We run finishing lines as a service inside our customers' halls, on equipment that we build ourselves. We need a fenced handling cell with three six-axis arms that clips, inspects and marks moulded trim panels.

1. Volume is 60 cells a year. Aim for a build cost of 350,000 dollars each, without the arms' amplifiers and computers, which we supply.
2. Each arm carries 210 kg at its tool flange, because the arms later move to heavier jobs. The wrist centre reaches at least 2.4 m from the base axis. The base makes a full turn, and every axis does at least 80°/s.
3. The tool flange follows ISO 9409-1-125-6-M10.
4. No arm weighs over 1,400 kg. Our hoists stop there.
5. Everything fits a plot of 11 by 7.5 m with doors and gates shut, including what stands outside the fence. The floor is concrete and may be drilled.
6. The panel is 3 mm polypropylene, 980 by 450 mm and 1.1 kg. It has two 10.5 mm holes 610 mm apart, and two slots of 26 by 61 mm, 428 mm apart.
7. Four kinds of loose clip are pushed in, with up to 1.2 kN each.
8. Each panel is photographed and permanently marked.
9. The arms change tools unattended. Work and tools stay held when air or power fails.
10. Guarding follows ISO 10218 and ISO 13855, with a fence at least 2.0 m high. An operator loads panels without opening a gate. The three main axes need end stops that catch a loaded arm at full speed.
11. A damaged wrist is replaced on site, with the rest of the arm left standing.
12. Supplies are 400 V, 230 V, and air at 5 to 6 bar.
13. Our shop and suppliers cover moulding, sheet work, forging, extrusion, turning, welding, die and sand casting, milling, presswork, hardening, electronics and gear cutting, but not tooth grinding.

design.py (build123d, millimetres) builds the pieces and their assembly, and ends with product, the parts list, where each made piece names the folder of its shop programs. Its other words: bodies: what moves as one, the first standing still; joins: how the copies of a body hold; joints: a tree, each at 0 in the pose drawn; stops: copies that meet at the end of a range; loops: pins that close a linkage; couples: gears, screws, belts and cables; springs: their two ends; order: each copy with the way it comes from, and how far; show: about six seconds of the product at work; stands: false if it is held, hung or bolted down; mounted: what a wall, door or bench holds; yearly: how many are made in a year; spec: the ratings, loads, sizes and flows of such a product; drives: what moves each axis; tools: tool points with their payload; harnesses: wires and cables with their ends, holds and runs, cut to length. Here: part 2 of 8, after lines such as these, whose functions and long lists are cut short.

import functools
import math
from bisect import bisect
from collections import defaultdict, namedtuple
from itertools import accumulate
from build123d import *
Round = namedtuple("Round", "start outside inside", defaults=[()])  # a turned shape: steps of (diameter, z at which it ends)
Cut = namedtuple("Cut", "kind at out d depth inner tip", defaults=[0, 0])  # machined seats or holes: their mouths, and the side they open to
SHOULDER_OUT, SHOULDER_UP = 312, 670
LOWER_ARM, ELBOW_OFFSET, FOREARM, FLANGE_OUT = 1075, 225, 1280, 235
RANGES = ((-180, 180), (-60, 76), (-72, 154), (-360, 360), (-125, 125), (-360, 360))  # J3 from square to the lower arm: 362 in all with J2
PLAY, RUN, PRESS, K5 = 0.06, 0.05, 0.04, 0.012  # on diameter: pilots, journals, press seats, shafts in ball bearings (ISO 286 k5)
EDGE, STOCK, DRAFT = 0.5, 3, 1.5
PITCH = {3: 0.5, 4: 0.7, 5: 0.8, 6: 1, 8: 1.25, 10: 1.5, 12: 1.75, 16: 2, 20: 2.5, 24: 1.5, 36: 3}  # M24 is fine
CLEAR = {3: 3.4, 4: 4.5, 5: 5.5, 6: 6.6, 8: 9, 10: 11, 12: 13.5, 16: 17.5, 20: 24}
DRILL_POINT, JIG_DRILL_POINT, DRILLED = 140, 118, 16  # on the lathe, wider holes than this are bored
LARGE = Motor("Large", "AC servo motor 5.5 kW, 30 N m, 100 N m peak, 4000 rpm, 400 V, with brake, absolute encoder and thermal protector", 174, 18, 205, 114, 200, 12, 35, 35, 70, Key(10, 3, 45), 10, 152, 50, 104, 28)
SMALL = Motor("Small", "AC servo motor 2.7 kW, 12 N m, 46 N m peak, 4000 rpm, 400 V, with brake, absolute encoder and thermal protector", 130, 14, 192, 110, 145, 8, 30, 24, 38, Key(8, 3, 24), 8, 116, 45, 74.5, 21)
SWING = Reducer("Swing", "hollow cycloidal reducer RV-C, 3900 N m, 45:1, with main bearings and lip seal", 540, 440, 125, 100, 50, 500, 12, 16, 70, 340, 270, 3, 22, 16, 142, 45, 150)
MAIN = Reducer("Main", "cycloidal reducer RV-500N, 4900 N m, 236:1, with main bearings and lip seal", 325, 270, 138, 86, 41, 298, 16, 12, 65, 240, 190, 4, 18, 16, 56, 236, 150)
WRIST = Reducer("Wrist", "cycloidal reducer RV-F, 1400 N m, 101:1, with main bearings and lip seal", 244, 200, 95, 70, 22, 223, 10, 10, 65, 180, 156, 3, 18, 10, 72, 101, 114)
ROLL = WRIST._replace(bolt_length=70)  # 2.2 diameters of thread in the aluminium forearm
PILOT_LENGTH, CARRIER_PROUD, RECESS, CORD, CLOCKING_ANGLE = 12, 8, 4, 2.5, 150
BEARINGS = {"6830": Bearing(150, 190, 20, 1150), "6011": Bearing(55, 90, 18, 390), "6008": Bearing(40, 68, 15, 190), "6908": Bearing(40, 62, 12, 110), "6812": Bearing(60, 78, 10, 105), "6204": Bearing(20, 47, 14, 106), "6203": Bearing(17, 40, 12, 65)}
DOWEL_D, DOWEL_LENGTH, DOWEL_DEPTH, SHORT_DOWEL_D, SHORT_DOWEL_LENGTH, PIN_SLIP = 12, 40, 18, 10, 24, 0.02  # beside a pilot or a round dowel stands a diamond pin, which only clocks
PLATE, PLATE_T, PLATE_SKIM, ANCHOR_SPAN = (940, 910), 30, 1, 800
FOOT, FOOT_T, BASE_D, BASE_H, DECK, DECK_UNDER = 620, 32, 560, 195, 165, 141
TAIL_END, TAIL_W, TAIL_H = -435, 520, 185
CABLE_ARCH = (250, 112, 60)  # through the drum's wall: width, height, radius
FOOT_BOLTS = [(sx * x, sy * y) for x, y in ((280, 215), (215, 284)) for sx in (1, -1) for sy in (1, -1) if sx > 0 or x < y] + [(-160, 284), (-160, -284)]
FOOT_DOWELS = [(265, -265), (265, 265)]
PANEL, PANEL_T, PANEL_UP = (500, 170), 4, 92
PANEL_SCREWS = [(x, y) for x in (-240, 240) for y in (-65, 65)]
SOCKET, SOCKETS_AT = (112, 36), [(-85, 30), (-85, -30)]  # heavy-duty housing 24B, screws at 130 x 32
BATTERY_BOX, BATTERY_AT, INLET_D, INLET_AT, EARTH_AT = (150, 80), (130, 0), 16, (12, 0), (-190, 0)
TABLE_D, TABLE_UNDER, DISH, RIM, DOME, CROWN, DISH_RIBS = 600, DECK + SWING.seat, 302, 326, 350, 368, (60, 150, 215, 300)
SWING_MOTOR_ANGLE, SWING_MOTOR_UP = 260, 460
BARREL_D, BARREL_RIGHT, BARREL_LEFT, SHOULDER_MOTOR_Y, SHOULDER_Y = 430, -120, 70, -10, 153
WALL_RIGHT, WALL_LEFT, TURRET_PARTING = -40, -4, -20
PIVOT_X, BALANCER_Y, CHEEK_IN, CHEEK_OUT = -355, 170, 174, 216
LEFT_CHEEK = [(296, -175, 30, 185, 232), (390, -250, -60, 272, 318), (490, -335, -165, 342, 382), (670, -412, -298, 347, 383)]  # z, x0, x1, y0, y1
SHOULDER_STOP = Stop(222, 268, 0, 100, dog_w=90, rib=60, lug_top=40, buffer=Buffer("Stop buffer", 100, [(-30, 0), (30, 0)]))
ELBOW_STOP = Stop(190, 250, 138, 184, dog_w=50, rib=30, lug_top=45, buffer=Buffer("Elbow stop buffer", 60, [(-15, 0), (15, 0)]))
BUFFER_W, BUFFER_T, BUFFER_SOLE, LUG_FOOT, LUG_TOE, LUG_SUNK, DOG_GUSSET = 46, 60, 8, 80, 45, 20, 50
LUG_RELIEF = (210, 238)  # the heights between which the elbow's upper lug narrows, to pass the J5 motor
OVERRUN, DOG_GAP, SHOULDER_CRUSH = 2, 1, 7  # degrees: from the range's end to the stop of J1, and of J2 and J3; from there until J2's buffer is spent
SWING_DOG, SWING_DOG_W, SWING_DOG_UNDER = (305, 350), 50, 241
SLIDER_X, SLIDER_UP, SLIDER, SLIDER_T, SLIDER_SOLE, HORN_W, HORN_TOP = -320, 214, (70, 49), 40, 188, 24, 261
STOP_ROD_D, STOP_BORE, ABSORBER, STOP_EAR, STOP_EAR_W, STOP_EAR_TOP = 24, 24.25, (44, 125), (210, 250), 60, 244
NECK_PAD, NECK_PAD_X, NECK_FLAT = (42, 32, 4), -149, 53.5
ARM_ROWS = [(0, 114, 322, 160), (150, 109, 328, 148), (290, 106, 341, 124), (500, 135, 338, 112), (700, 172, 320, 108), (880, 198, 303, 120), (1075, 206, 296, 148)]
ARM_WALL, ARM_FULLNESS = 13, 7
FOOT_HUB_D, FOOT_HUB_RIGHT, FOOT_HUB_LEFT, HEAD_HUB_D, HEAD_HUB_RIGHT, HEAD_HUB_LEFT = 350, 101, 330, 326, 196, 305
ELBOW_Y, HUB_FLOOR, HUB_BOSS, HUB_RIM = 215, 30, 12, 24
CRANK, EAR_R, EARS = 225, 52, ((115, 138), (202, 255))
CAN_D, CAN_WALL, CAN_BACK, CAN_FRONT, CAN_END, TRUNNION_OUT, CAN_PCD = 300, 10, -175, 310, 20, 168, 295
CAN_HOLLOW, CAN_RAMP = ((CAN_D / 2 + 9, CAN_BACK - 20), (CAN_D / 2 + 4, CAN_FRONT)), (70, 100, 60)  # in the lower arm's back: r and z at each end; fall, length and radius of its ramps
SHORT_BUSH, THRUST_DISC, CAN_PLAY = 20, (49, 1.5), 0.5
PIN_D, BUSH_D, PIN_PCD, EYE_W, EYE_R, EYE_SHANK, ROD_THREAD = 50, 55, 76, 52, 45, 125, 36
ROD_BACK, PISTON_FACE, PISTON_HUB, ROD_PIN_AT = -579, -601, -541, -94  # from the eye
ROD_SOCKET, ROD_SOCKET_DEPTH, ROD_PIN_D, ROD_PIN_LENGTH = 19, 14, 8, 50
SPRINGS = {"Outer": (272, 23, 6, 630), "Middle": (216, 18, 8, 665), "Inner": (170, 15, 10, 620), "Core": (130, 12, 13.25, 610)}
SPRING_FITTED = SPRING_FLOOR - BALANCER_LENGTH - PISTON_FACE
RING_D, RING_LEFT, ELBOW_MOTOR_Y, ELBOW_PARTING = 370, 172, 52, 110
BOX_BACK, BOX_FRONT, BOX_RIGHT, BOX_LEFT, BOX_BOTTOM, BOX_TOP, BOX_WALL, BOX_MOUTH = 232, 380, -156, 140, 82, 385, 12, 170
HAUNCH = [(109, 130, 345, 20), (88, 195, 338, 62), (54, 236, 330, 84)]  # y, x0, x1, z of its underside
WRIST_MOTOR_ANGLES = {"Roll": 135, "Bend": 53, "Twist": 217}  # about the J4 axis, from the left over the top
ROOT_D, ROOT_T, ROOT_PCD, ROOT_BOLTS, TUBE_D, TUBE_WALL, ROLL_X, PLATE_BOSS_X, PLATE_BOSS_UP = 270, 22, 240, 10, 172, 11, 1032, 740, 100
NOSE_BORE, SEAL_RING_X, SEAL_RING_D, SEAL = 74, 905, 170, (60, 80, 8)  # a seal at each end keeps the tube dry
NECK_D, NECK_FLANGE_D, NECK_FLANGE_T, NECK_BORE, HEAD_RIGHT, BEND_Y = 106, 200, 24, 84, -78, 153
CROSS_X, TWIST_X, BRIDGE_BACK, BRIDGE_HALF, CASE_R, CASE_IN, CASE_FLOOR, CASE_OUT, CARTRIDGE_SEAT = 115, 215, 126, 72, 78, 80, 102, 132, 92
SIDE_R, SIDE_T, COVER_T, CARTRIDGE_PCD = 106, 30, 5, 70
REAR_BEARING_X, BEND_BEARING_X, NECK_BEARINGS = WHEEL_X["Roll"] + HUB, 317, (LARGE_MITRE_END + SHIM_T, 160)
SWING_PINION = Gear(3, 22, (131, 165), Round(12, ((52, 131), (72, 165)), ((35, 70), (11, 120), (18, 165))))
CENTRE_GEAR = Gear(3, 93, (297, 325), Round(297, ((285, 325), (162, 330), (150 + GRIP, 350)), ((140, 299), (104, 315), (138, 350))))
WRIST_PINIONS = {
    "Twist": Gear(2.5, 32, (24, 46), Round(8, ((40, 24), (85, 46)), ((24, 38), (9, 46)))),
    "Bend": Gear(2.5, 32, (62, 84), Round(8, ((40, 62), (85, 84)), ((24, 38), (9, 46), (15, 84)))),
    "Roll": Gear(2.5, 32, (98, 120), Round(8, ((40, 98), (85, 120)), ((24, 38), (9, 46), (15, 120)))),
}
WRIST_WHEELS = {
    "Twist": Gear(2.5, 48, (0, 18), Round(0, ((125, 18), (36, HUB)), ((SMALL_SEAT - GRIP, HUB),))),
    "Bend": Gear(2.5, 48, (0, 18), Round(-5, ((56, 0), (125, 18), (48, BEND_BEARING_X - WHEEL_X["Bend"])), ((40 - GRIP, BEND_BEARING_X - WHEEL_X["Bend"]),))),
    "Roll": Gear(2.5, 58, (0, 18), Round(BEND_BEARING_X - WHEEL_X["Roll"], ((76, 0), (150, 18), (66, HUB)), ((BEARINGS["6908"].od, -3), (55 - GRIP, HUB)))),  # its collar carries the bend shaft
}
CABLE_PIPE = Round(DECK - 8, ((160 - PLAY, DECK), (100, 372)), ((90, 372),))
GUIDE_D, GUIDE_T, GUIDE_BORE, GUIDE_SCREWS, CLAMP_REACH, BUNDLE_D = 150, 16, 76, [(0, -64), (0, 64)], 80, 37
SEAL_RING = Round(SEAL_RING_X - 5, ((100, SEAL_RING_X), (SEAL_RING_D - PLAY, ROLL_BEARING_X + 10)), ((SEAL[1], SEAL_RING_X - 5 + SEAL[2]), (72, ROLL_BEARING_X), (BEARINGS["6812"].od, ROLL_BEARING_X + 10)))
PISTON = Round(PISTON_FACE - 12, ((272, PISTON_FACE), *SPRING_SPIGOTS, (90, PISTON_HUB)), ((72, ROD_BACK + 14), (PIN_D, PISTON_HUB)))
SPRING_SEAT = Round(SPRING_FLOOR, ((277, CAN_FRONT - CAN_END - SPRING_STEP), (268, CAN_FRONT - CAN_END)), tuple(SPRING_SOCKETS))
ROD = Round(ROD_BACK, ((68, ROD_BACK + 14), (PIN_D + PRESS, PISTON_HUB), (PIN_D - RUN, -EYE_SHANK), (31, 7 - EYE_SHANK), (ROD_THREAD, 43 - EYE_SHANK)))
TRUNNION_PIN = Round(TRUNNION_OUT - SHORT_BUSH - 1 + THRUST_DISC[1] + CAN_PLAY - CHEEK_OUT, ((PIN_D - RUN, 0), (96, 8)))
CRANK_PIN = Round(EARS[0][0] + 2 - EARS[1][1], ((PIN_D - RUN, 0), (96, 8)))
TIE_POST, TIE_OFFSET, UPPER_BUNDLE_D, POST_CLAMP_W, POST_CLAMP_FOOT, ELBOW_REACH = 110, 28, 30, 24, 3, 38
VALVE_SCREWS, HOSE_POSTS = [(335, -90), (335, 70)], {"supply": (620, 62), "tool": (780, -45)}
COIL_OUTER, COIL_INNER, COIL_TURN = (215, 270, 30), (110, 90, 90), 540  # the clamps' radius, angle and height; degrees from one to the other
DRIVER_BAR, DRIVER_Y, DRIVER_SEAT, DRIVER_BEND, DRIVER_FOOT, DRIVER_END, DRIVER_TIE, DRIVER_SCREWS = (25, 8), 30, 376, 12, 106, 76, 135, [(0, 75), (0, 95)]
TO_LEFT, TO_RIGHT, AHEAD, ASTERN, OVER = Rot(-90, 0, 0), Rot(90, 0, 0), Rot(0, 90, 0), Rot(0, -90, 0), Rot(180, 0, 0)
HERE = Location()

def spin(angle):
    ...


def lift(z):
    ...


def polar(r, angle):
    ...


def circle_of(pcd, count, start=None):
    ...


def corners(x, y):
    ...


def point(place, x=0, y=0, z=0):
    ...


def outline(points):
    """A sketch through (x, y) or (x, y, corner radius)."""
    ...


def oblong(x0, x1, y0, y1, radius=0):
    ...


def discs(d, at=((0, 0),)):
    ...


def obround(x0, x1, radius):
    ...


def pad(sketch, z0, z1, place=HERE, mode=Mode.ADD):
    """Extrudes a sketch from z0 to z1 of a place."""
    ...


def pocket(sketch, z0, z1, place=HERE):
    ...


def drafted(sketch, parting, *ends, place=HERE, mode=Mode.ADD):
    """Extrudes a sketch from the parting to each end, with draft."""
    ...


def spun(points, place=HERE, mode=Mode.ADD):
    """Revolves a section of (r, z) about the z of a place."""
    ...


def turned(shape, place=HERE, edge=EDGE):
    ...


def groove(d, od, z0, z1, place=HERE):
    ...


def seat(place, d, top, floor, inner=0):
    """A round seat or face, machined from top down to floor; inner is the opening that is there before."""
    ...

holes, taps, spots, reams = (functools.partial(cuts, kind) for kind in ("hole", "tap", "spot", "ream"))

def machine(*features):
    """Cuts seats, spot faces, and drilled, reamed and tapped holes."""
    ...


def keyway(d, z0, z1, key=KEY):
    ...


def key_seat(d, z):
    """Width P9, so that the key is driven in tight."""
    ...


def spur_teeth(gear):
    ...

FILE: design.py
def arm_section(z, y0, y1, half):
    """A nearly rectangular section with soft corners, widest at the parting x = 0."""
    middle, width, edges = (y0 + y1) / 2, (y1 - y0) / 2, []
    for side in (1, -1):
        lean = math.tan(math.radians(DRAFT)) * half
        turns = [k * math.pi / 400 for k in range(401)]
        rise = [math.sin(t) ** (2 / ARM_FULLNESS) if 0 < k < 400 else 0 for k, t in enumerate(turns)]
        fine = [Vector(side * half * r, middle + (width - lean * r) * math.copysign(abs(math.cos(t)) ** (2 / ARM_FULLNESS), math.cos(t)), z) for t, r in zip(turns, rise)]
        run = [0, *accumulate((b - a).length for a, b in zip(fine, fine[1:]))]
        marks = [(bisect(run, s := run[-1] * k / 16) - 1, s) for k in range(1, 16)]
        points = [fine[0], *(fine[i] + (fine[i + 1] - fine[i]) * ((s - run[i]) / (run[i + 1] - run[i])) for i, s in marks), fine[-1]]
        tangents = [Vector(end * side * half, -lean, 0).normalized() * (run[-1] / 16) for end in (1, -1)]
        edges.append(Edge.make_spline(points, tangents, parameters=list(range(17)), scale=False))
    return Wire(edges)


def arm_row(z):
    """The lower arm's row at z, on curves through ARM_ROWS that never overshoot."""
    rates = [[(v - u) / (b[0] - a[0]) for u, v in zip(a, b)] for a, b in zip(ARM_ROWS, ARM_ROWS[1:])]
    slopes = [rates[0], *([2 * p * q / (p + q) if p * q > 0 else 0 for p, q in zip(a, b)] for a, b in zip(rates, rates[1:])), rates[-1]]
    k = min(bisect([row[0] for row in ARM_ROWS], z), len(ARM_ROWS) - 1) - 1
    h = ARM_ROWS[k + 1][0] - ARM_ROWS[k][0]
    t = (z - ARM_ROWS[k][0]) / h
    return [(1 + 2 * t) * (1 - t) ** 2 * a + t * (1 - t) ** 2 * h * p + t * t * (3 - 2 * t) * b + t * t * (t - 1) * h * q for a, b, p, q in zip(*ARM_ROWS[k : k + 2], *slopes[k : k + 2])]


def arm_loft(z0, z1, wall=0):
    rows = [arm_row(z0 + (z1 - z0) * k / 13) for k in range(14)]
    return Solid.make_loft([arm_section(z, y0 + wall, y1 - wall, half - wall) for z, y0, y1, half in rows])


# ---- Where the drives sit, each in the frame of the link that carries it


def centres(pinion, wheel):
    return pinion.module * (pinion.teeth + wheel.teeth) / 2


SHOULDER_AXIS = Pos(SHOULDER_OUT, 0, SHOULDER_UP) * TO_LEFT
PIVOT_AXIS = Pos(PIVOT_X, BALANCER_Y, SHOULDER_UP)
ELBOW_AXIS = lift(LOWER_ARM) * TO_LEFT
CRANK_AXIS = Pos(-CRANK, 0, 0) * TO_LEFT
ROLL_AXIS = lift(ELBOW_OFFSET) * AHEAD
SWING_AT = lift(DECK) * OVER
SWING_MOTOR_XY = polar(centres(SWING_PINION, CENTRE_GEAR), SWING_MOTOR_ANGLE)
SWING_MOTOR_AT = Pos(*SWING_MOTOR_XY, SWING_MOTOR_UP) * OVER * spin(-90)
SHOULDER_AT, SHOULDER_OUT_AT = SHOULDER_AXIS * lift(SHOULDER_Y), TO_LEFT * lift(SHOULDER_Y) * spin(180)
SHOULDER_MOTOR_AT = SHOULDER_AXIS * lift(SHOULDER_MOTOR_Y) * spin(90)
ELBOW_AT, ELBOW_OUT_AT = TO_LEFT * lift(ELBOW_Y), ELBOW_AXIS * lift(ELBOW_Y)
ELBOW_MOTOR_AT = TO_LEFT * lift(ELBOW_MOTOR_Y)
WRIST_MOTOR_AT = {n: Pos(BOX_BACK, *polar(centres(WRIST_PINIONS[n], WRIST_WHEELS[n]), a)) * ROLL_AXIS for n, a in WRIST_MOTOR_ANGLES.items()}
ROLL_AT, ROLL_OUT_AT = ROLL_AXIS * lift(ROLL_X), AHEAD * lift(ROLL_X - FOREARM) * spin(180)
BEND_AT, TWIST_AT = TO_LEFT * lift(BEND_Y), AHEAD * lift(TWIST_X)
BRIDGE_AT = BEND_AT * lift(-RECESS)
CARTRIDGES_AT = [TO_RIGHT, Pos(CROSS_X, 0, 0) * TO_RIGHT]
PANEL_AT = Pos(TAIL_END, 0, -STOCK) * Rot(0, DRAFT, 0) * lift(PANEL_UP + STOCK) * ASTERN * spin(-90)
STOP_ROD_AT = Pos(SLIDER_X, 0, SLIDER_UP) * TO_LEFT
STOP_ROD_SCREWS, SET_SCREW = [(SLIDER_X, side * sum(STOP_EAR) / 2) for side in (1, -1)], (8, 16)  # a set screw in each ear bears on the rod
GUIDE_AT = lift(DECK_UNDER) * OVER
HARNESS_CLAMPS = {
    "base": Pos(-235, 0, DECK_UNDER) * OVER,
    "outer": Pos(*polar(*COIL_OUTER[:2]), DECK_UNDER) * OVER,
    "inner": Pos(0, DRIVER_Y, COIL_INNER[2]) * TO_LEFT,
    "swing": Pos(-CLAMP_REACH, -14, 425) * AHEAD,
    "elbow": Pos(BOX_BACK + 1, 112, 150) * ASTERN * spin(-90),
}
TIE_POSTS = {
    "pedestal": Pos(300, -35, 370) * TO_LEFT * spin(180),
    "shoulder": SHOULDER_OUT_AT * Pos(0, -TIE_OFFSET, HUB_FLOOR + HUB_BOSS),
    "head": ELBOW_OUT_AT * Pos(0, -TIE_OFFSET, HUB_FLOOR + HUB_BOSS),
}
NIPPLES = {
    "turret": Pos(*polar(165, 135), DOME),
    "shoulder": TIE_POSTS["shoulder"] * Pos(TIE_OFFSET, TIE_OFFSET, 0),
    "head": TIE_POSTS["head"] * Pos(TIE_OFFSET, TIE_OFFSET, 0),
    "elbow": Pos(BOX_BACK + 1, 50, 115) * ASTERN,
    "forearm": ROLL_AXIS * lift(932) * spin(180 - 36) * AHEAD * lift(WRIST.od / 2 + 1),
    "wrist": BEND_AT * lift(SIDE_T),
}
OUTLETS = {  # where old grease leaves each room
    "turret": Pos(*polar(190, 205), DOME),
    "shoulder": SHOULDER_MOTOR_AT * Pos(-101, 0, 0) * OVER,
    "head": ELBOW_MOTOR_AT * Pos(-101, 0, 0) * OVER,
    "elbow": Pos(300, BOX_RIGHT, 150) * TO_RIGHT,
    "forearm": Pos(-108, 0, NECK_FLAT),  # in the wrist's neck, beyond the J4 reducer
    "wrist": Pos(CROSS_X / 2, -117, CASE_R),
}


def zero_hole(axis, angle, radius):
    """One of the two reamed holes beside a joint that line up at its zero, for the mastering gauge"""
    return reams(axis * spin(angle) * AHEAD * lift(radius), [(0, 0)], 6, 0.5, -8)._replace(tip=JIG_DRILL_POINT)


def case_bolts(unit):
    return circle_of(unit.pcd, unit.bolts)


def carrier_bolts(unit):
    """Three groups, between the reducer's crankshafts."""
    return [polar(unit.out_pcd / 2, 90 + 120 * g + unit.spread * (k - (unit.group - 1) / 2)) for g in range(3) for k in range(unit.group)]


def carrier_dowels(unit):
    return [polar(unit.out_pcd / 2, CLOCKING_ANGLE)]


def dowel_holes(place, at, side=1):
    """For short dowels that stand half in each of two faces."""
    return reams(place, at, SHORT_DOWEL_D, 0, side * (SHORT_DOWEL_LENGTH / 2 + 1))


def motor_bolts(motor):
    return circle_of(motor.pcd, 4)


def case_mount(unit, place, face_d):
    thread = unit.bolt_length - unit.seat + unit.face + 2 * PITCH[unit.bolt]
    return [
        seat(place, face_d, STOCK - unit.seat, -unit.seat, unit.pilot - 2 * STOCK),
        seat(place, unit.pilot, -unit.seat, -unit.seat - PILOT_LENGTH - 1, unit.pilot - 2 * STOCK),
        taps(place, case_bolts(unit), unit.bolt, -unit.seat, -unit.seat - thread),
    ]


def motor_mount(motor, place, wall):
    return [
        seat(place, motor.pcd + 32, -STOCK, 0, motor.pilot - 2 * STOCK),
        seat(place, motor.pilot, 0, 7, motor.pilot - 2 * STOCK),
        taps(place, motor_bolts(motor), motor.bolt, 0, wall + 1),
    ]


def stud_hole(place, d=8, depth=15):
    return taps(place, [(0, 0)], d, 0, -depth)


def stop_seats(axis, travel, stop):
    """The faces of two lugs round an axis, whose x points to the dog while the joint stands at zero. On each, x runs outward and z toward the dog."""
    return [axis * spin(angle + side * DOG_GAP) * Rot(90 * side, 0, 0) * lift(-stop.dog_w / 2 - BUFFER_T) for side, angle in zip((-1, 1), travel)]


def stop_lugs(seats, stop, root):
    """Each lug runs along the axis from its root to the buffer's far edge. Its toe and heel lie on a circle inside the casting."""
    toe, heel = (math.sqrt((stop.r0 - LUG_SUNK) ** 2 - (stop.dog_w / 2 + BUFFER_T - z) ** 2) for z in (LUG_TOE, -LUG_FOOT))
    lug = outline([(toe, LUG_TOE), (stop.r0 - 18, 0, 18), (stop.r1 + 2, 0, 2), (stop.r1 + 2, -stop.lug_top, 12), (heel, -LUG_FOOT)])
    for side, face in zip((-1, 1), seats):
        pad(lug, *sorted((-side * root, -side * stop.y1)), face * TO_RIGHT)


def buffer_places(seats, stop):
    return [face * Pos((stop.r0 + stop.r1) / 2, side * (stop.y0 + stop.y1) / 2, 0) * spin(90 * (stop.y1 - stop.y0 == stop.buffer.length)) for side, face in zip((-1, 1), seats)]


SHOULDER_SEATS, ELBOW_SEATS = stop_seats(SHOULDER_AXIS * spin(-90), RANGES[1], SHOULDER_STOP), stop_seats(TO_LEFT * spin(90), RANGES[2], ELBOW_STOP)
SHOULDER_BUFFERS, ELBOW_BUFFERS = buffer_places(SHOULDER_SEATS, SHOULDER_STOP), buffer_places(ELBOW_SEATS, ELBOW_STOP)


# ---- Base

PLATE_UNDER, PLATE_SEAT_W = PLATE_SKIM - PLATE_T, FOOT + 20
FLOOR_PLATE_CUTS = [holes(HERE, corners(ANCHOR_SPAN, ANCHOR_SPAN), 22, PLATE_SKIM, PLATE_UNDER), taps(HERE, FOOT_BOLTS, 20, 0, PLATE_UNDER), reams(HERE, FOOT_DOWELS, DOWEL_D, 0, -DOWEL_DEPTH - 1)]


def make_floor_plate():
    with BuildPart() as plate:
        pad(outline(corners(*PLATE)), PLATE_UNDER, PLATE_SKIM)
        pocket(outline(corners(PLATE[0], PLATE_SEAT_W)), 0, PLATE_SKIM)  # the base's milled seat
        machine(*FLOOR_PLATE_CUTS)
    return plate.part


BASE_CUTS = [
    holes(HERE, FOOT_BOLTS, CLEAR[20], FOOT_T + 2, -STOCK),
    reams(HERE, FOOT_DOWELS, DOWEL_D, 0, DOWEL_LENGTH - DOWEL_DEPTH + 1),
    spots(HERE, FOOT_BOLTS, 34, FOOT_T + 2, FOOT_T),
    seat(HERE, SWING.carrier, DECK + RECESS, DECK, 96),
    seat(HERE, 160, DECK, CABLE_PIPE.start, 96),
    holes(SWING_AT, carrier_bolts(SWING), CLEAR[16], 0, DECK - DECK_UNDER),
    dowel_holes(SWING_AT, carrier_dowels(SWING)),
    taps(PANEL_AT, PANEL_SCREWS, 8, 0, -16),
    taps(GUIDE_AT, GUIDE_SCREWS, 6, 0, -10),
    *(stud_hole(HARNESS_CLAMPS[where]) for where in ("base", "outer")),
    *(holes(STOP_ROD_AT, [(0, 0)], STOP_BORE, side * STOP_EAR[1], side * (STOP_EAR[0] - 1)) for side in (1, -1)),
    taps(HERE, STOP_ROD_SCREWS, SET_SCREW[0], STOP_EAR_TOP, SLIDER_UP + STOP_ROD_D / 4),
    zero_hole(lift(DECK - 10), 90, BASE_D / 2 - 4.8),
]


def base_body():
    with BuildPart() as body:
        drafted(oblong(-FOOT / 2, FOOT / 2, -FOOT / 2, FOOT / 2, 45), -STOCK, FOOT_T + 2)
        drafted(oblong(TAIL_END, -60, -TAIL_W / 2, TAIL_W / 2, 8), -STOCK, TAIL_H)
        spun([(0, -STOCK), (BASE_D / 2, -STOCK), (BASE_D / 2 - 6, BASE_H, 8), (0, BASE_H)])
        spun([(0, DECK + RECESS), (246, DECK + RECESS, 6), (250, BASE_H + 1), (0, BASE_H + 1)], mode=Mode.SUBTRACT)
        for side in (1, -1):
            drafted(oblong(-410, -356, side * 150 - 70, side * 150 + 70, 12), TAIL_H - 1, TAIL_H + 6)  # pads for cable brackets
            drafted(oblong(SLIDER_X - STOP_EAR_W / 2, SLIDER_X + STOP_EAR_W / 2, *sorted(side * y for y in STOP_EAR), 8), TAIL_H - 1, STOP_EAR_TOP)
    return body.part


def base_room():
    """The hollow underside, and the room behind the connector plate. The drum's wall goes all round, and the cables pass it under an arch"""
    width, height, radius = CABLE_ARCH
    with BuildPart() as tail:
        pad(oblong(TAIL_END + 22, -190, 16 - TAIL_W / 2, TAIL_W / 2 - 16, 20), -10, DECK_UNDER)
        pad(oblong(TAIL_END + 22, -210, 35 - TAIL_W / 2, TAIL_W / 2 - 35, 20), 0, TAIL_H - 14)
        pocket(discs(BASE_D + 4), -10, TAIL_H)
    with BuildPart() as room:
        spun([(0, -10), (BASE_D / 2 - 18, -10), (BASE_D / 2 - 22, DECK_UNDER, 20), (48, DECK_UNDER), (48, BASE_H), (0, BASE_H)])
        add(tail.part)
        pad(outline([(-width / 2, -10), (width / 2, -10), (width / 2, height, radius), (-width / 2, height, radius)]), 180, 300, spin(-90) * TO_RIGHT)
        pad(oblong(-222, 222, -62, 62, 15), -30, 10, PANEL_AT)
    return room.part


def make_base():
    with BuildPart() as base:
        add(base_body())
        add(base_room(), mode=Mode.SUBTRACT)
        split(bisect_by=Plane.XY)
        machine(*BASE_CUTS)
    return base.part


def socket_screws(at, size):
    return [(at[0] + x, at[1] + y) for x, y in corners(size[0] + 18, size[1] - 4)]


PANEL_UNITS = [*((at, SOCKET) for at in SOCKETS_AT), (BATTERY_AT, BATTERY_BOX)]
CONNECTOR_PLATE_CUTS = [taps(HERE, [p for unit in PANEL_UNITS for p in socket_screws(*unit)], 4, PANEL_T, 0)]


def make_connector_plate():
    with BuildPart() as plate:
        with BuildSketch():
            RectangleRounded(*PANEL, 6)
            with Locations(*PANEL_SCREWS):
                Circle(CLEAR[8] / 2, mode=Mode.SUBTRACT)
            with Locations(INLET_AT):
                Circle((INLET_D + 0.5) / 2, mode=Mode.SUBTRACT)
            for at, (width, height) in PANEL_UNITS:
                with Locations(at):
                    RectangleRounded(width + 1, height + 1, 3, mode=Mode.SUBTRACT)
        extrude(amount=PANEL_T)
        machine(*CONNECTOR_PLATE_CUTS)
    return plate.part


def make_turned(shape, *features):
    with BuildPart() as piece:
        turned(shape)
        machine(*features)
    return piece.part


def make_cable_pipe():
    return make_turned(CABLE_PIPE)


CABLE_GUIDE = [(44, -14), (45.5, -14), (46, -13.5), (46, 0), (GUIDE_D / 2 - EDGE, 0), (GUIDE_D / 2, EDGE), (GUIDE_D / 2, GUIDE_T - 4), (GUIDE_D / 2 - 4, GUIDE_T),
               (50, GUIDE_T), (42, GUIDE_T - 8), (GUIDE_BORE / 2, 0), (GUIDE_BORE / 2, -4)]
CABLE_GUIDE_CUTS = [holes(HERE, GUIDE_SCREWS, CLEAR[6], GUIDE_T, 0), spots(HERE, GUIDE_SCREWS, 11, GUIDE_T, GUIDE_T / 2)]


def make_cable_guide():
    # a flared plastic mouth that keeps the harness off the casting and the pipe
    return make_turned(CABLE_GUIDE, *CABLE_GUIDE_CUTS)


# ---- Turret

GEAR_SCREWS = circle_of(122, 6)
CENTRE_GEAR_CUTS = [holes(HERE, GEAR_SCREWS, CLEAR[8], 315, 299)]
PIN_SCREWS = circle_of(PIN_PCD, 3)
CHEEKS = [PIVOT_AXIS * side * lift(CHEEK_OUT) for side in (TO_LEFT, TO_RIGHT)]
TURRET_CUTS = [
    *case_mount(SWING, SWING_AT, TABLE_D + 4),
    seat(HERE, BEARINGS["6830"].od, 330, 350, 176),
    seat(HERE, 120, 352, 364, 106),
    *motor_mount(LARGE, SWING_MOTOR_AT, 24),
    *case_mount(MAIN, SHOULDER_AT, MAIN.od + 4),
    *motor_mount(LARGE, SHOULDER_MOTOR_AT, 22),
    *(cut for cheek in CHEEKS for cut in (seat(cheek, 112, STOCK, 0, 42), seat(cheek, PIN_D, 0, CHEEK_IN - CHEEK_OUT - 1, 42), taps(cheek, PIN_SCREWS, 8, 0, -15))),
]
TURRET_STUDS = [
    stud_hole(HARNESS_CLAMPS["swing"]),
    stud_hole(TIE_POSTS["pedestal"], depth=22),
    *(stud_hole(place, depth=23) for place in (NIPPLES["turret"], OUTLETS["turret"], OUTLETS["shoulder"])),
    *(taps(place, SHOULDER_STOP.buffer.screws, 8, 0, -15) for place in SHOULDER_BUFFERS),
    taps(HERE, DRIVER_SCREWS, 6, DRIVER_SEAT, DRIVER_SEAT - 14),
    zero_hole(lift(DISH - 10), 90, TABLE_D / 2),
    zero_hole(SHOULDER_AXIS * lift(-60), 0, BARREL_D / 2),
]

def turret_body():
    rim, (mx, my) = TABLE_D / 2, SWING_MOTOR_XY
    with BuildPart() as body:
        spun([(0, TABLE_UNDER - STOCK), (rim, TABLE_UNDER - STOCK), (rim, RIM, 7), (rim - 18, RIM, 6), (rim - 28, DISH, 8), (240, DISH, 8), (226, DOME, 14), (116, DOME, 5), (108, CROWN, 6), (0, CROWN)])
        pad(oblong(mx - 92, mx + 92, my - 92, my + 92, 34), DISH - 5, SWING_MOTOR_UP + STOCK)
        # shoulder barrel on its pedestal
        spun([(0, BARREL_RIGHT), (BARREL_D / 2 - 3, BARREL_RIGHT, 10), (BARREL_D / 2 + 2, TURRET_PARTING), (BARREL_D / 2 - 1, BARREL_LEFT, 4), (0, BARREL_LEFT)], SHOULDER_AXIS)
        pedestal = outline([(125, DISH - 6), (250, DISH - 6), (250, TABLE_UNDER + 3), (302, TABLE_UNDER + 3, 8), (480, 560), (300, 690), (125, 640)])
        drafted(pedestal, -TURRET_PARTING, -BARREL_RIGHT - 14, 8 - BARREL_LEFT, place=TO_RIGHT)
        stop_lugs(SHOULDER_SEATS, SHOULDER_STOP, TURRET_PARTING)
        pad(outline([(SWING_DOG[0], SWING_DOG_UNDER, 4), (SWING_DOG[1], SWING_DOG_UNDER, 4), (SWING_DOG[1] + 12, 375), (SWING_DOG[0], 330)]), -SWING_DOG_W / 2, SWING_DOG_W / 2, TO_RIGHT)
        pad(oblong(-16, 16, DRIVER_SCREWS[0][1] - 9, DRIVER_FOOT, 6), DOME, DRIVER_SEAT)
        for angle in DISH_RIBS:
            pad(oblong(225, rim - 12, -8, 8), DISH - 1, RIM - 2, spin(angle))
        # right and left cheeks, which carry the balancer
        cheek = outline([(-262, DISH - 5), (170, DISH - 5), (215, 838), (0, 742, 300), (-440, 728, 62), (-412, 600, 80), (-285, 450, 200)])
        pad(cheek, -WALL_LEFT, -WALL_RIGHT, TO_RIGHT)
        loft([oblong(x0, x1, y0, y1, 14).moved(lift(z)) for z, x0, x1, y0, y1 in LEFT_CHEEK], ruled=True)
        for place in CHEEKS:
            spun([(0, CHEEK_IN - CHEEK_OUT), (66, CHEEK_IN - CHEEK_OUT), (64, -2, 3), (54, -1), (53, STOCK), (0, STOCK)], place)
    return body.part


def turret_room():
    (mx, my), cored = SWING_MOTOR_XY, LARGE.pilot / 2 - STOCK
    back = SHOULDER_Y - MAIN.length - 3
    with BuildPart() as room:
        spun([(0, TABLE_UNDER - 10), (SWING.pilot / 2 - STOCK, TABLE_UNDER - 10), (SWING.pilot / 2 - STOCK, 330, 4), (88, 330), (88, 352), (53, 352), (53, CROWN + 5), (0, CROWN + 5)])
        pad(discs(84, [(mx, my)]), 320, 370)
        pad(oblong(180, 248, -80, 40, 15), DISH + 4, 330)  # thins the wall under the pedestal
        pad(oblong(mx - 78, mx + 78, my - 78, my + 58, 24), 352, SWING_MOTOR_UP - 24)
        pad(discs(2 * cored, [(mx, my)]), 400, SWING_MOTOR_UP + 10)
        spun([(0, BARREL_RIGHT - 5), (190, BARREL_RIGHT - 5), (180, SHOULDER_MOTOR_Y + 2, 16), (115, SHOULDER_MOTOR_Y + 2), (114, SHOULDER_MOTOR_Y - STOCK), (cored, SHOULDER_MOTOR_Y - STOCK), (cored, back),
              (MAIN.pilot / 2 - STOCK, back), (MAIN.pilot / 2 - STOCK, BARREL_LEFT + 5), (0, BARREL_LEFT + 5)], SHOULDER_AXIS)
        # cable window over the swing axis, and the way on through the pedestal
        pad(outline([(-CLAMP_REACH, CROWN + 2, 15), (140, CROWN + 2), (140, 520), (75, 585, 30), (-CLAMP_REACH, 585, 50)]), -10, 1 - WALL_RIGHT, TO_RIGHT)
        pad(outline([(118, DOME + 4), (325, DOME + 4, 15), (385, 452, 10), (240, 455, 100), (118, 540)]), -BARREL_LEFT, 35, TO_RIGHT)
        pad(outline([(148, DOME + 8, 12), (318, DOME + 8, 15), (385, 445, 8), (240, 452, 100), (148, 510, 10)]), 56, -BARREL_RIGHT, TO_RIGHT)
        for place in CHEEKS:
            pad(discs(42), CHEEK_IN - CHEEK_OUT - 5, 10, place)
    return room.part


def make_turret():
    with BuildPart() as turret:
        add(turret_body())
        add(turret_room(), mode=Mode.SUBTRACT)
        machine(*TURRET_CUTS, *TURRET_STUDS)
    return turret.part


SLIDER_CUTS = [holes(TO_LEFT, [(0, 0)], STOP_BORE, SLIDER[0] / 2 + 1, -SLIDER[0] / 2 - 1)]
STOP_ROD = Round(-STOP_EAR[1], ((STOP_ROD_D, STOP_EAR[1]),))


def make_stop_slider():
    """Its x points up, and its y runs along the rod."""
    sole, half = SLIDER_SOLE - SLIDER_UP, SLIDER[0] / 2
    side = [(sole, half, 3), (sole + SLIDER[1], half, 3), (sole + SLIDER[1], HORN_W / 2, 3), (HORN_TOP - SLIDER_UP, HORN_W / 2, 3)]
    with BuildPart() as slider:
        pad(outline(side + [(x, -y, r) for x, y, r in side[::-1]]), -SLIDER_T / 2, SLIDER_T / 2)
        machine(*SLIDER_CUTS)
    return slider.part


def make_stop_rod():
    return make_plain(STOP_ROD)


COIL_DRIVER_CUTS = [holes(HERE, DRIVER_SCREWS, CLEAR[6], DRIVER_SEAT + DRIVER_BAR[1], DRIVER_SEAT), stud_hole(HARNESS_CLAMPS["inner"], depth=DRIVER_BAR[1])]


def make_coil_driver():
    """A bent flat bar that reaches down through the cable pipe, and takes the inner end of the harness's coil round with the turret"""
    (width, thickness), top = DRIVER_BAR, DRIVER_SEAT + DRIVER_BAR[1]
    section = outline([(DRIVER_Y, DRIVER_END), (DRIVER_Y, DRIVER_SEAT, DRIVER_BEND), (DRIVER_FOOT, DRIVER_SEAT), (DRIVER_FOOT, top), (DRIVER_Y - thickness, top, DRIVER_BEND + thickness), (DRIVER_Y - thickness, DRIVER_END)])
    with BuildPart() as driver:
        pad(section, -width / 2, width / 2, spin(90) * TO_RIGHT)
        machine(*COIL_DRIVER_CUTS)
    return driver.part


def make_centre_gear():
    with BuildPart() as gear:
        turned(CENTRE_GEAR.blank)
        spur_teeth(CENTRE_GEAR)
        machine(*CENTRE_GEAR_CUTS)
    return gear.part


def make_pinion(gear, motor):
    """Keyed on a motor's shaft, and drawn against its end by a screw."""
    with BuildPart() as pinion:
        turned(gear.blank)
        keyway(motor.shaft, gear.blank.start, motor.reach - 3, motor.key)
        spur_teeth(gear)
    return pinion.part


def make_swing_pinion():
    return make_pinion(SWING_PINION, LARGE)


# ---- Lower arm

HUBS = [(SHOULDER_OUT_AT, FOOT_HUB_D, FOOT_HUB_RIGHT - SHOULDER_Y, FOOT_HUB_LEFT - SHOULDER_Y + STOCK), (ELBOW_OUT_AT, HEAD_HUB_D, HEAD_HUB_RIGHT - ELBOW_Y, HEAD_HUB_LEFT - ELBOW_Y)]  # place, diameter, from, to
CRANK_FACE = CRANK_AXIS * lift(EARS[1][1])
LOWER_ARM_CUTS = [
    *(cut for place, *_ in HUBS for cut in (
        holes(place, carrier_bolts(MAIN), CLEAR[16], -RECESS, HUB_FLOOR + 2),
        seat(place, MAIN.carrier, -RECESS, 0, 120),
        dowel_holes(place, carrier_dowels(MAIN)),
        spots(place, carrier_bolts(MAIN), 26, HUB_FLOOR + 2, HUB_FLOOR))),
    seat(TO_LEFT, FOOT_HUB_D + 4, FOOT_HUB_LEFT + STOCK, FOOT_HUB_LEFT, FOOT_HUB_D - 2 * HUB_RIM - 4),
    seat(CRANK_FACE, 99, STOCK, 0, 42),
    seat(CRANK_FACE, PIN_D, 0, EARS[1][0] - EARS[1][1] - 1, 42),
    seat(CRANK_AXIS, PIN_D, EARS[0][0], EARS[0][1] + 1, 42),
    taps(CRANK_FACE, PIN_SCREWS, 8, 0, -15),
]
LOWER_ARM_STUDS = [
    *(stud_hole(table[hub]) for table in (TIE_POSTS, NIPPLES) for hub in ("shoulder", "head")),
    *(holes(NIPPLES[hub], [(0, 0)], 6, 0, -HUB_FLOOR - HUB_BOSS) for hub in ("shoulder", "head")),
    *(zero_hole(place * lift(HUB_FLOOR / 2), 180, d / 2) for place, d, *_ in HUBS),
]
DOGS = [(SHOULDER_STOP.r0, SHOULDER_STOP.r1, SHOULDER_STOP), (LOWER_ARM - ELBOW_STOP.r1, LOWER_ARM - ELBOW_STOP.r0, ELBOW_STOP)]  # from z, to z


def can_hollow(wall=0):
    """A shallow hollow in the arm's back takes the balancer can while the rear buffer is crushed"""
    lean = RANGES[1][0] - DOG_GAP - SHOULDER_CRUSH
    behind, up = polar(CRANK, lean)
    can_at = Rot(0, -lean, 0) * Pos(-SHOULDER_OUT, 0, -SHOULDER_UP) * PIVOT_AXIS * Rot(0, math.degrees(math.atan2(SHOULDER_OUT - behind - PIVOT_X, up)), 0)
    (wide, back), (narrow, front) = ((r + wall, z + side * wall / 3) for side, (r, z) in zip((-1, 1), CAN_HOLLOW))
    fall, length, radius = CAN_RAMP
    with BuildPart() as hollow:
        spun([(0, back - length), (wide - fall, back - length), (wide, back, radius + wall), (narrow, front, radius + wall), (narrow - fall, front + length), (0, front + length)], can_at)
    return hollow.part


def lower_arm_body():
    with BuildPart() as body:
        add(arm_loft(0, LOWER_ARM))
        for place, d, skirt, width in HUBS:
            spun([(0, skirt), (d / 2, skirt, 3), (d / 2, width, 5), (0, width)], place * spin(-90))
        for y0, y1 in EARS:
            pad(outline([(-120, -95), (-CRANK - EAR_R, -42, EAR_R - 4), (-CRANK - EAR_R, 42, EAR_R - 4), (-120, 95)]), y0, y1 - (y0 > BALANCER_Y), TO_LEFT)
        pad(discs(96), -5, STOCK, CRANK_FACE)
        add(can_hollow(), mode=Mode.SUBTRACT)
        for z0, z1, stop in DOGS:
            pad(oblong(-stop.dog_w / 2, stop.dog_w / 2, z0, z1, 4), -arm_row(z1)[1] - 8, -stop.y0, TO_RIGHT)
        # a gusset carries the shoulder's dog up into the arm's wall
        z0, z1, stop = DOGS[0]
        root = arm_row(z1)[1] + 8
        pad(outline([(stop.y0, z1 - 4), (root, z1 - 4), (root, z1 + DOG_GUSSET)]), -stop.dog_w / 2, stop.dog_w / 2, spin(90) * TO_RIGHT)
    return body.part


def hub_pocket(place, d, width):
    """The dish in a hub's outer side, with three ribs and a centre boss."""
    floor = HUB_FLOOR + 2
    with BuildPart() as dish:
        spun([(0, HUB_FLOOR + HUB_BOSS), (38, HUB_FLOOR + HUB_BOSS), (42, floor), (d / 2 - HUB_RIM - 6, floor, 10), (d / 2 - HUB_RIM, width + 2), (0, width + 2)], place)
        for angle in (30, 150, 270):
            pocket(outline([(36, floor - 1), (d / 2, floor - 1), (d / 2, width - 12), (90, width - 25), (36, HUB_FLOOR + HUB_BOSS - 1)]), -9, 9, place * spin(angle) * TO_RIGHT)
    return dish.part


def lower_arm_room():
    flange, nose, heads = MAIN.od / 2 + 4, MAIN.pilot / 2 + 4, MAIN.bolt + 4 - MAIN.face
    with BuildPart() as room:
        add(arm_loft(FOOT_HUB_D / 2 + 3, LOWER_ARM - HEAD_HUB_D / 2 - 3, ARM_WALL))
        add(can_hollow(ARM_WALL), mode=Mode.SUBTRACT)
        for z0, z1, stop in DOGS:
            pocket(oblong(-160, 160, 0, arm_row(z1)[1] + stop.rib), z0, z1)  # a rib behind each dog
        for place, d, _, width in HUBS:
            add(hub_pocket(place, d, width))
            spun([(0, -MAIN.seat), (flange, -MAIN.seat), (flange, heads, 3), (nose, heads), (nose, -RECESS, 3), (60, -RECESS), (60, 4), (0, 4)], place * spin(-90))
        pad(discs(42), EARS[0][0] - 5, EARS[1][1] + 10, CRANK_AXIS)
        for side in (1, -1):
            pad(oblong(8 - CRANK, -FOOT_HUB_D / 2, EARS[1][0] + 16, EARS[1][1] - 18, 8), *sorted((side * 50, side * 95)))  # pockets in the outer ear
        pad(oblong(-50, 50, 190, 290, 30), 120, 200)  # cable ways from the dishes into the hollow
        pad(oblong(-45, 45, 242, 289, 18), LOWER_ARM - 185, LOWER_ARM - 110)
        pad(obround(-35, 35, 14).moved(Pos(0, 735)), -205, -160, TO_RIGHT)  # core window in the inner side
    return room.part


def make_lower_arm():
    with BuildPart() as arm:
        add(lower_arm_body())
        add(lower_arm_room(), mode=Mode.SUBTRACT)
        machine(*LOWER_ARM_CUTS, *LOWER_ARM_STUDS)
    return arm.part


# ---- Balancer: z runs from the trunnions along the rod

CAN_SCREWS = circle_of(CAN_PCD, 6)
TRUNNIONS = [side * lift(TRUNNION_OUT) for side in (TO_LEFT, TO_RIGHT)]
BALANCER_CAN_CUTS = [
    holes(HERE, circle_of(116, 4), 9, CAN_FRONT, CAN_FRONT - CAN_END),  # vents
    seat(HERE, CAN_D + 16, CAN_BACK - STOCK, CAN_BACK, CAN_D - 2 * CAN_WALL),
    taps(HERE, CAN_SCREWS, 6, CAN_BACK, CAN_BACK + 13),
    seat(HERE, BUSH_D, CAN_FRONT, CAN_FRONT - 51, 46),
    *(cut for place in TRUNNIONS for cut in (seat(place, 104, STOCK, 0), seat(place, BUSH_D, 0, -SHORT_BUSH - 1))),
]


def balancer_can_body():
    r = CAN_D / 2
    with BuildPart() as body:
        spun([(0, CAN_BACK - STOCK), (r + 5, CAN_BACK - STOCK), (r + 5, CAN_BACK + 22), (r, CAN_BACK + 34), (r, CAN_FRONT, 16), (0, CAN_FRONT)])
        for place in TRUNNIONS:
            spun([(0, -45), (62, -45), (49, STOCK), (0, STOCK)], place)
    return body.part


def balancer_can_room():
    r, end = CAN_D / 2 - CAN_WALL, CAN_FRONT - CAN_END
    with BuildPart() as room:
        spun([(0, CAN_BACK - 10), (r, CAN_BACK - 10), (r, end, 5), (46, end, 5), (43, CAN_FRONT - 50), (23, CAN_FRONT - 50), (23, CAN_FRONT + 10), (0, CAN_FRONT + 10)])
    return room.part


def make_balancer_can():
    with BuildPart() as can:
        add(balancer_can_body())
        add(balancer_can_room(), mode=Mode.SUBTRACT)
        machine(*BALANCER_CAN_CUTS)
    return can.part


def make_balancer_cover():
    with BuildPart() as cover:
        pad(discs(CAN_D + 10), 0, COVER_T)
        pocket(discs(CLEAR[6], CAN_SCREWS), 0, COVER_T)
    return cover.part


def make_balancer_spring(which):
    outer, wire, *_ = SPRINGS[which]
    with BuildPart() as spring:
        turned(Round(0, ((outer, SPRING_FITTED),), ((outer - 2 * wire, SPRING_FITTED),)), edge=0)
    return spring.part


def make_spring_seat():
    return make_turned(SPRING_SEAT)


def make_balancer_piston():
    return make_turned(PISTON)


def rod_pin_hole(width):
    """Drilled through eye and rod together, once they are screwed tight."""
    return holes(lift(ROD_PIN_AT) * TO_LEFT, [(0, 0)], ROD_PIN_D, width / 2, -width / 2)


ROD_CUTS = [spots(HERE, [(0, 0)], ROD_SOCKET - 0.25, ROD_BACK, ROD_BACK + ROD_SOCKET_DEPTH + 4), rod_pin_hole(ROD_THREAD)]


def make_balancer_rod():
    with BuildPart() as rod:
        turned(ROD)
        machine(*ROD_CUTS)
        pocket(hexagon(ROD_SOCKET), ROD_BACK, ROD_BACK + ROD_SOCKET_DEPTH, spin(30))
    return rod.part


ROD_EYE_CUTS = [seat(TO_LEFT, BUSH_D, EYE_W / 2, -EYE_W / 2 - 1), taps(HERE, [(0, 0)], ROD_THREAD, -EYE_SHANK, 49 - EYE_SHANK)]
PIN_CUTS = [holes(HERE, PIN_SCREWS, CLEAR[8], 8, 0)]


def rod_eye_outline():
    with BuildSketch() as sketch:
        Circle(EYE_R)
        Rectangle(58, EYE_SHANK, align=(Align.CENTER, Align.MIN))
        fillet(sketch.vertices().filter_by_position(Axis.Y, 10, EYE_R), 20)
    return sketch.sketch


def make_rod_eye():
    with BuildPart() as eye:
        pad(rod_eye_outline(), -EYE_W / 2, EYE_W / 2, TO_LEFT)
        machine(*ROD_EYE_CUTS, rod_pin_hole(EYE_W))
    return eye.part


def make_trunnion_pin():
    return make_turned(TRUNNION_PIN, *PIN_CUTS)


def make_crank_pin():
    return make_turned(CRANK_PIN, *PIN_CUTS)


# ---- Elbow housing and forearm

ROOT_SCREWS, ROOT_DOWEL = circle_of(ROOT_PCD, ROOT_BOLTS), [(ROOT_PCD / 2, 0)]
ELBOW_HOUSING_CUTS = [
    *case_mount(MAIN, ELBOW_AT, MAIN.od + 3),
    *motor_mount(LARGE, ELBOW_MOTOR_AT, 22),
    *(cut for place in WRIST_MOTOR_AT.values() for cut in motor_mount(SMALL, place, 18)),
    seat(ROLL_AXIS, ROOT_D + 8, BOX_FRONT + STOCK, BOX_FRONT, BOX_MOUTH - 2 * STOCK),
    seat(ROLL_AXIS, BOX_MOUTH, BOX_FRONT, BOX_FRONT - 10, BOX_MOUTH - 2 * STOCK),
    taps(ROLL_AXIS, ROOT_SCREWS, 12, BOX_FRONT, BOX_FRONT - 23),
    dowel_holes(ROLL_AXIS * lift(BOX_FRONT), ROOT_DOWEL, -1),
]
ELBOW_HOUSING_STUDS = [
    taps(HERE, VALVE_SCREWS, 8, BOX_TOP, BOX_TOP - BOX_WALL - 1),
    stud_hole(HARNESS_CLAMPS["elbow"]),
    stud_hole(NIPPLES["elbow"]),
    stud_hole(OUTLETS["elbow"], depth=BOX_WALL + 1),
    stud_hole(OUTLETS["head"], depth=23),
    *(taps(place, ELBOW_STOP.buffer.screws, 8, 0, -15) for place in ELBOW_BUFFERS),
    zero_hole(TO_LEFT * lift(ELBOW_PARTING), 180, RING_D / 2 + 1),
]


def gear_box_outline(inset=0):
    return oblong(inset - BOX_TOP, -BOX_BOTTOM - inset, BOX_RIGHT + inset, BOX_LEFT - inset, 40 - inset)


def elbow_housing_body():
    with BuildPart() as apron:  # front wall and shelf round the elbow motor
        pad(outline([(BOX_FRONT - 4, BOX_BOTTOM + 30), (335, -150, 50), (20, -150), (20, -135), (322, -135, 36), (BOX_FRONT - 20, BOX_BOTTOM + 30)]), -120, -BOX_RIGHT - 6, TO_RIGHT)
        pad(outline([(BOX_BACK + 50, BOX_BOTTOM + 30), (255, -142), (305, -142), (330, -110), (BOX_FRONT - 12, BOX_BOTTOM + 30)]), -BOX_RIGHT - 20, -BOX_RIGHT - 6, TO_RIGHT)
        pocket(outline([(0, 70), (190, BOX_RIGHT), (0, BOX_RIGHT)]), -160, -120)
    with BuildPart() as body:
        spun([(0, ELBOW_MOTOR_Y - STOCK), (114, ELBOW_MOTOR_Y - STOCK), (118, ELBOW_MOTOR_Y + 6), (150, ELBOW_MOTOR_Y + 12, 20), (RING_D / 2 - 1, 92, 20), (RING_D / 2 + 1, ELBOW_PARTING), (RING_D / 2 - 1, RING_LEFT), (0, RING_LEFT)], TO_LEFT * spin(180))
        pad(gear_box_outline(), BOX_BACK + 1, BOX_FRONT - 2, AHEAD)
        pad(discs(ROOT_D + 4), BOX_FRONT - 5, BOX_FRONT + STOCK, ROLL_AXIS)
        for place in WRIST_MOTOR_AT.values():
            pad(panel_of(SMALL.side, SMALL.side, 22), -STOCK, 5, place)
        pad(outline([(10, -150), (335, -150, 50), (BOX_FRONT - 4, BOX_BOTTOM + 30), (100, BOX_BOTTOM + 30)]), 8 - BOX_LEFT, -ELBOW_PARTING + 2, TO_RIGHT)
        add(apron.part)
        # a haunch spreads the box's load into the web, and a fillet takes it round the corner at the box's back
        loft([oblong(x0, x1, z, BOX_BOTTOM + 30).moved(TO_RIGHT * lift(-y)) for y, x0, x1, z in HAUNCH], ruled=True)
        pad(outline([(BOX_BACK - 60, BOX_BOTTOM + 29), (BOX_BACK + 4, BOX_BOTTOM + 29), (BOX_BACK + 4, BOX_BOTTOM + 62), (BOX_BACK - 14, BOX_BOTTOM + 36, 40)]), 8 - BOX_LEFT, -ELBOW_PARTING + 2, TO_RIGHT)
        stop_lugs(ELBOW_SEATS, ELBOW_STOP, ELBOW_PARTING)
        relief = outline([(ELBOW_PARTING - 1, LUG_RELIEF[0]), (ELBOW_STOP.y0, LUG_RELIEF[1], 20), (ELBOW_STOP.y0, BOX_TOP), (ELBOW_PARTING - 1, BOX_TOP)])
        pocket(relief, -RING_D / 2, RING_D / 2, spin(90) * TO_RIGHT)
    return body.part


def elbow_housing_room():
    case, back, cored = ELBOW_Y - MAIN.seat + STOCK, ELBOW_Y - MAIN.length - 3, LARGE.pilot / 2 - STOCK
    with BuildPart() as room:
        spun([(0, ELBOW_MOTOR_Y - 10), (cored, ELBOW_MOTOR_Y - 10), (cored, back), (MAIN.pilot / 2 - STOCK, back), (MAIN.pilot / 2 - STOCK, case), (163, case), (163.5, case - 5), (166, case - 5), (167, ELBOW_STOP.y1 + 1), (0, ELBOW_STOP.y1 + 1)], TO_LEFT)
        pad(gear_box_outline(BOX_WALL), BOX_BACK + 18, BOX_FRONT - 22, AHEAD)
        pad(discs(BOX_MOUTH - 2 * STOCK), BOX_FRONT - 30, BOX_FRONT + 10, ROLL_AXIS)
        for place in WRIST_MOTOR_AT.values():
            pad(discs(SMALL.pilot - 2 * STOCK), -10, 25, place)
    return room.part


def make_elbow_housing():
    with BuildPart() as housing:
        add(elbow_housing_body())
        add(elbow_housing_room(), mode=Mode.SUBTRACT)
        machine(*ELBOW_HOUSING_CUTS, *ELBOW_HOUSING_STUDS)
    return housing.part


PLATE_BOSS = Pos(PLATE_BOSS_X, 0, ELBOW_OFFSET + PLATE_BOSS_UP)
FOREARM_SPIGOT = Cut("land", [point(ROLL_AXIS, z=BOX_FRONT - 8)], Vector(-1, 0, 0), ROOT_D + 4, 8, BOX_MOUTH - 2.5 * PLAY)
ROOT_BACK_FACE = (ROOT_PCD - 25, ROOT_D + 4, BOX_FRONT + ROOT_T, BOX_FRONT + ROOT_T + 6)  # the washers' seat: from and to in diameter and in x
FOREARM_CUTS = [
    holes(ROLL_AXIS, ROOT_SCREWS, CLEAR[12], BOX_FRONT, BOX_FRONT + ROOT_T + 2),
    dowel_holes(ROLL_AXIS * lift(BOX_FRONT), ROOT_DOWEL),
    seat(ROLL_AXIS, BEARINGS["6011"].od, REAR_BEARING_X, REAR_BEARING_X + BEARINGS["6011"].width, NOSE_BORE),
    seat(ROLL_AXIS, SEAL[1], REAR_BEARING_X + BEARINGS["6011"].width, BOX_FRONT + SEAL[2], NOSE_BORE),
    *case_mount(ROLL, ROLL_AT, ROLL.od + 8),
    seat(ROLL_AXIS, SEAL_RING_D, SEAL_RING_X + 16, SEAL_RING_X, SEAL_RING_D - 18),
]
WALL_PLUGS = circle_of(132, 6)  # the casting is clamped through these holes, and screws then shut them
FOREARM_STUDS = [taps(ROLL_AXIS, WALL_PLUGS, 10, BOX_FRONT - FOREARM_SPIGOT.depth, BOX_FRONT + 10), stud_hole(PLATE_BOSS), stud_hole(NIPPLES["forearm"], depth=28), zero_hole(ROLL_AT * lift(-ROLL.seat - 12), 180, ROLL.od / 2 + 1)]


def forearm_body():
    r, front, flange = TUBE_D / 2, ROLL_X - WRIST.seat + STOCK, BOX_FRONT + ROOT_T + 2
    with BuildPart() as body:
        spun([(0, REAR_BEARING_X), (55, REAR_BEARING_X), (57, BOX_FRONT - 8), (BOX_MOUTH / 2 + STOCK, BOX_FRONT - 8), (BOX_MOUTH / 2 + STOCK, BOX_FRONT - STOCK), (ROOT_D / 2, BOX_FRONT - STOCK), (ROOT_D / 2, flange, 3), (105, flange, 4),
              (r, flange + 60, 60), (r, front - 165, 8), (r + 8, front - 155, 8), (r + 8, front - 100, 40), (WRIST.od / 2 + 1, front - 42, 20), (WRIST.od / 2 + 1, front), (0, front)], ROLL_AXIS)
        for x in (0, -200):
            spun([(0, -25), (22, -25), (18, 0, 2), (0, 0)], Pos(x, 0, 0) * PLATE_BOSS)
    return body.part

def forearm_room():
    r, back, ledge = TUBE_D / 2 - TUBE_WALL, ROLL_X - WRIST.length - 3, SEAL_RING_D / 2 - 9
    with BuildPart() as room:
        spun([(0, REAR_BEARING_X - 10), (NOSE_BORE / 2, REAR_BEARING_X - 10), (NOSE_BORE / 2, BOX_FRONT + 10), (r + 8, BOX_FRONT + 10, 6), (r, BOX_FRONT + 80), (r, back - 120), (r + 8, back - 60), (r + 8, SEAL_RING_X - 17),
              (ledge, SEAL_RING_X - 9), (ledge, SEAL_RING_X + STOCK), (SEAL_RING_D / 2 - STOCK, SEAL_RING_X + STOCK), (SEAL_RING_D / 2 - STOCK, SEAL_RING_X + 12),
              (WRIST.pilot / 2 - STOCK, back - 10), (WRIST.pilot / 2 - STOCK, back + 40), (0, back + 40)], ROLL_AXIS)
    return room.part


def make_forearm():
    with BuildPart() as forearm:
        add(forearm_body())
        add(forearm_room(), mode=Mode.SUBTRACT)
        groove(FOREARM_SPIGOT.inner, FOREARM_SPIGOT.d, BOX_FRONT - FOREARM_SPIGOT.depth, BOX_FRONT, ROLL_AXIS)
        groove(*ROOT_BACK_FACE, ROLL_AXIS)
        machine(*FOREARM_CUTS, *FOREARM_STUDS)
    return forearm.part


def make_wrist_pinion(axis):
    return make_pinion(WRIST_PINIONS[axis], SMALL)


def make_keyed_gear(gear):
    with BuildPart() as wheel:
        turned(gear.blank)
        keyway(gear.blank.inside[-1][0], gear.blank.start, gear.blank.inside[-1][1])
        spur_teeth(gear)
    return wheel.part


def make_wrist_wheel(axis):
    return make_keyed_gear(WRIST_WHEELS[axis])


def make_seal_ring():
    return make_turned(SEAL_RING)


def make_shaft(shaft):
    with BuildPart() as piece:
        turned(shaft.blank)
        for d, z0, z1 in shaft.grooves:
            groove(d, d + 10, z0, z1)
        for d, z in shaft.keys:
            key_seat(d, z)
        if shaft.spline:
            spur_teeth(shaft.spline)
    return piece.part
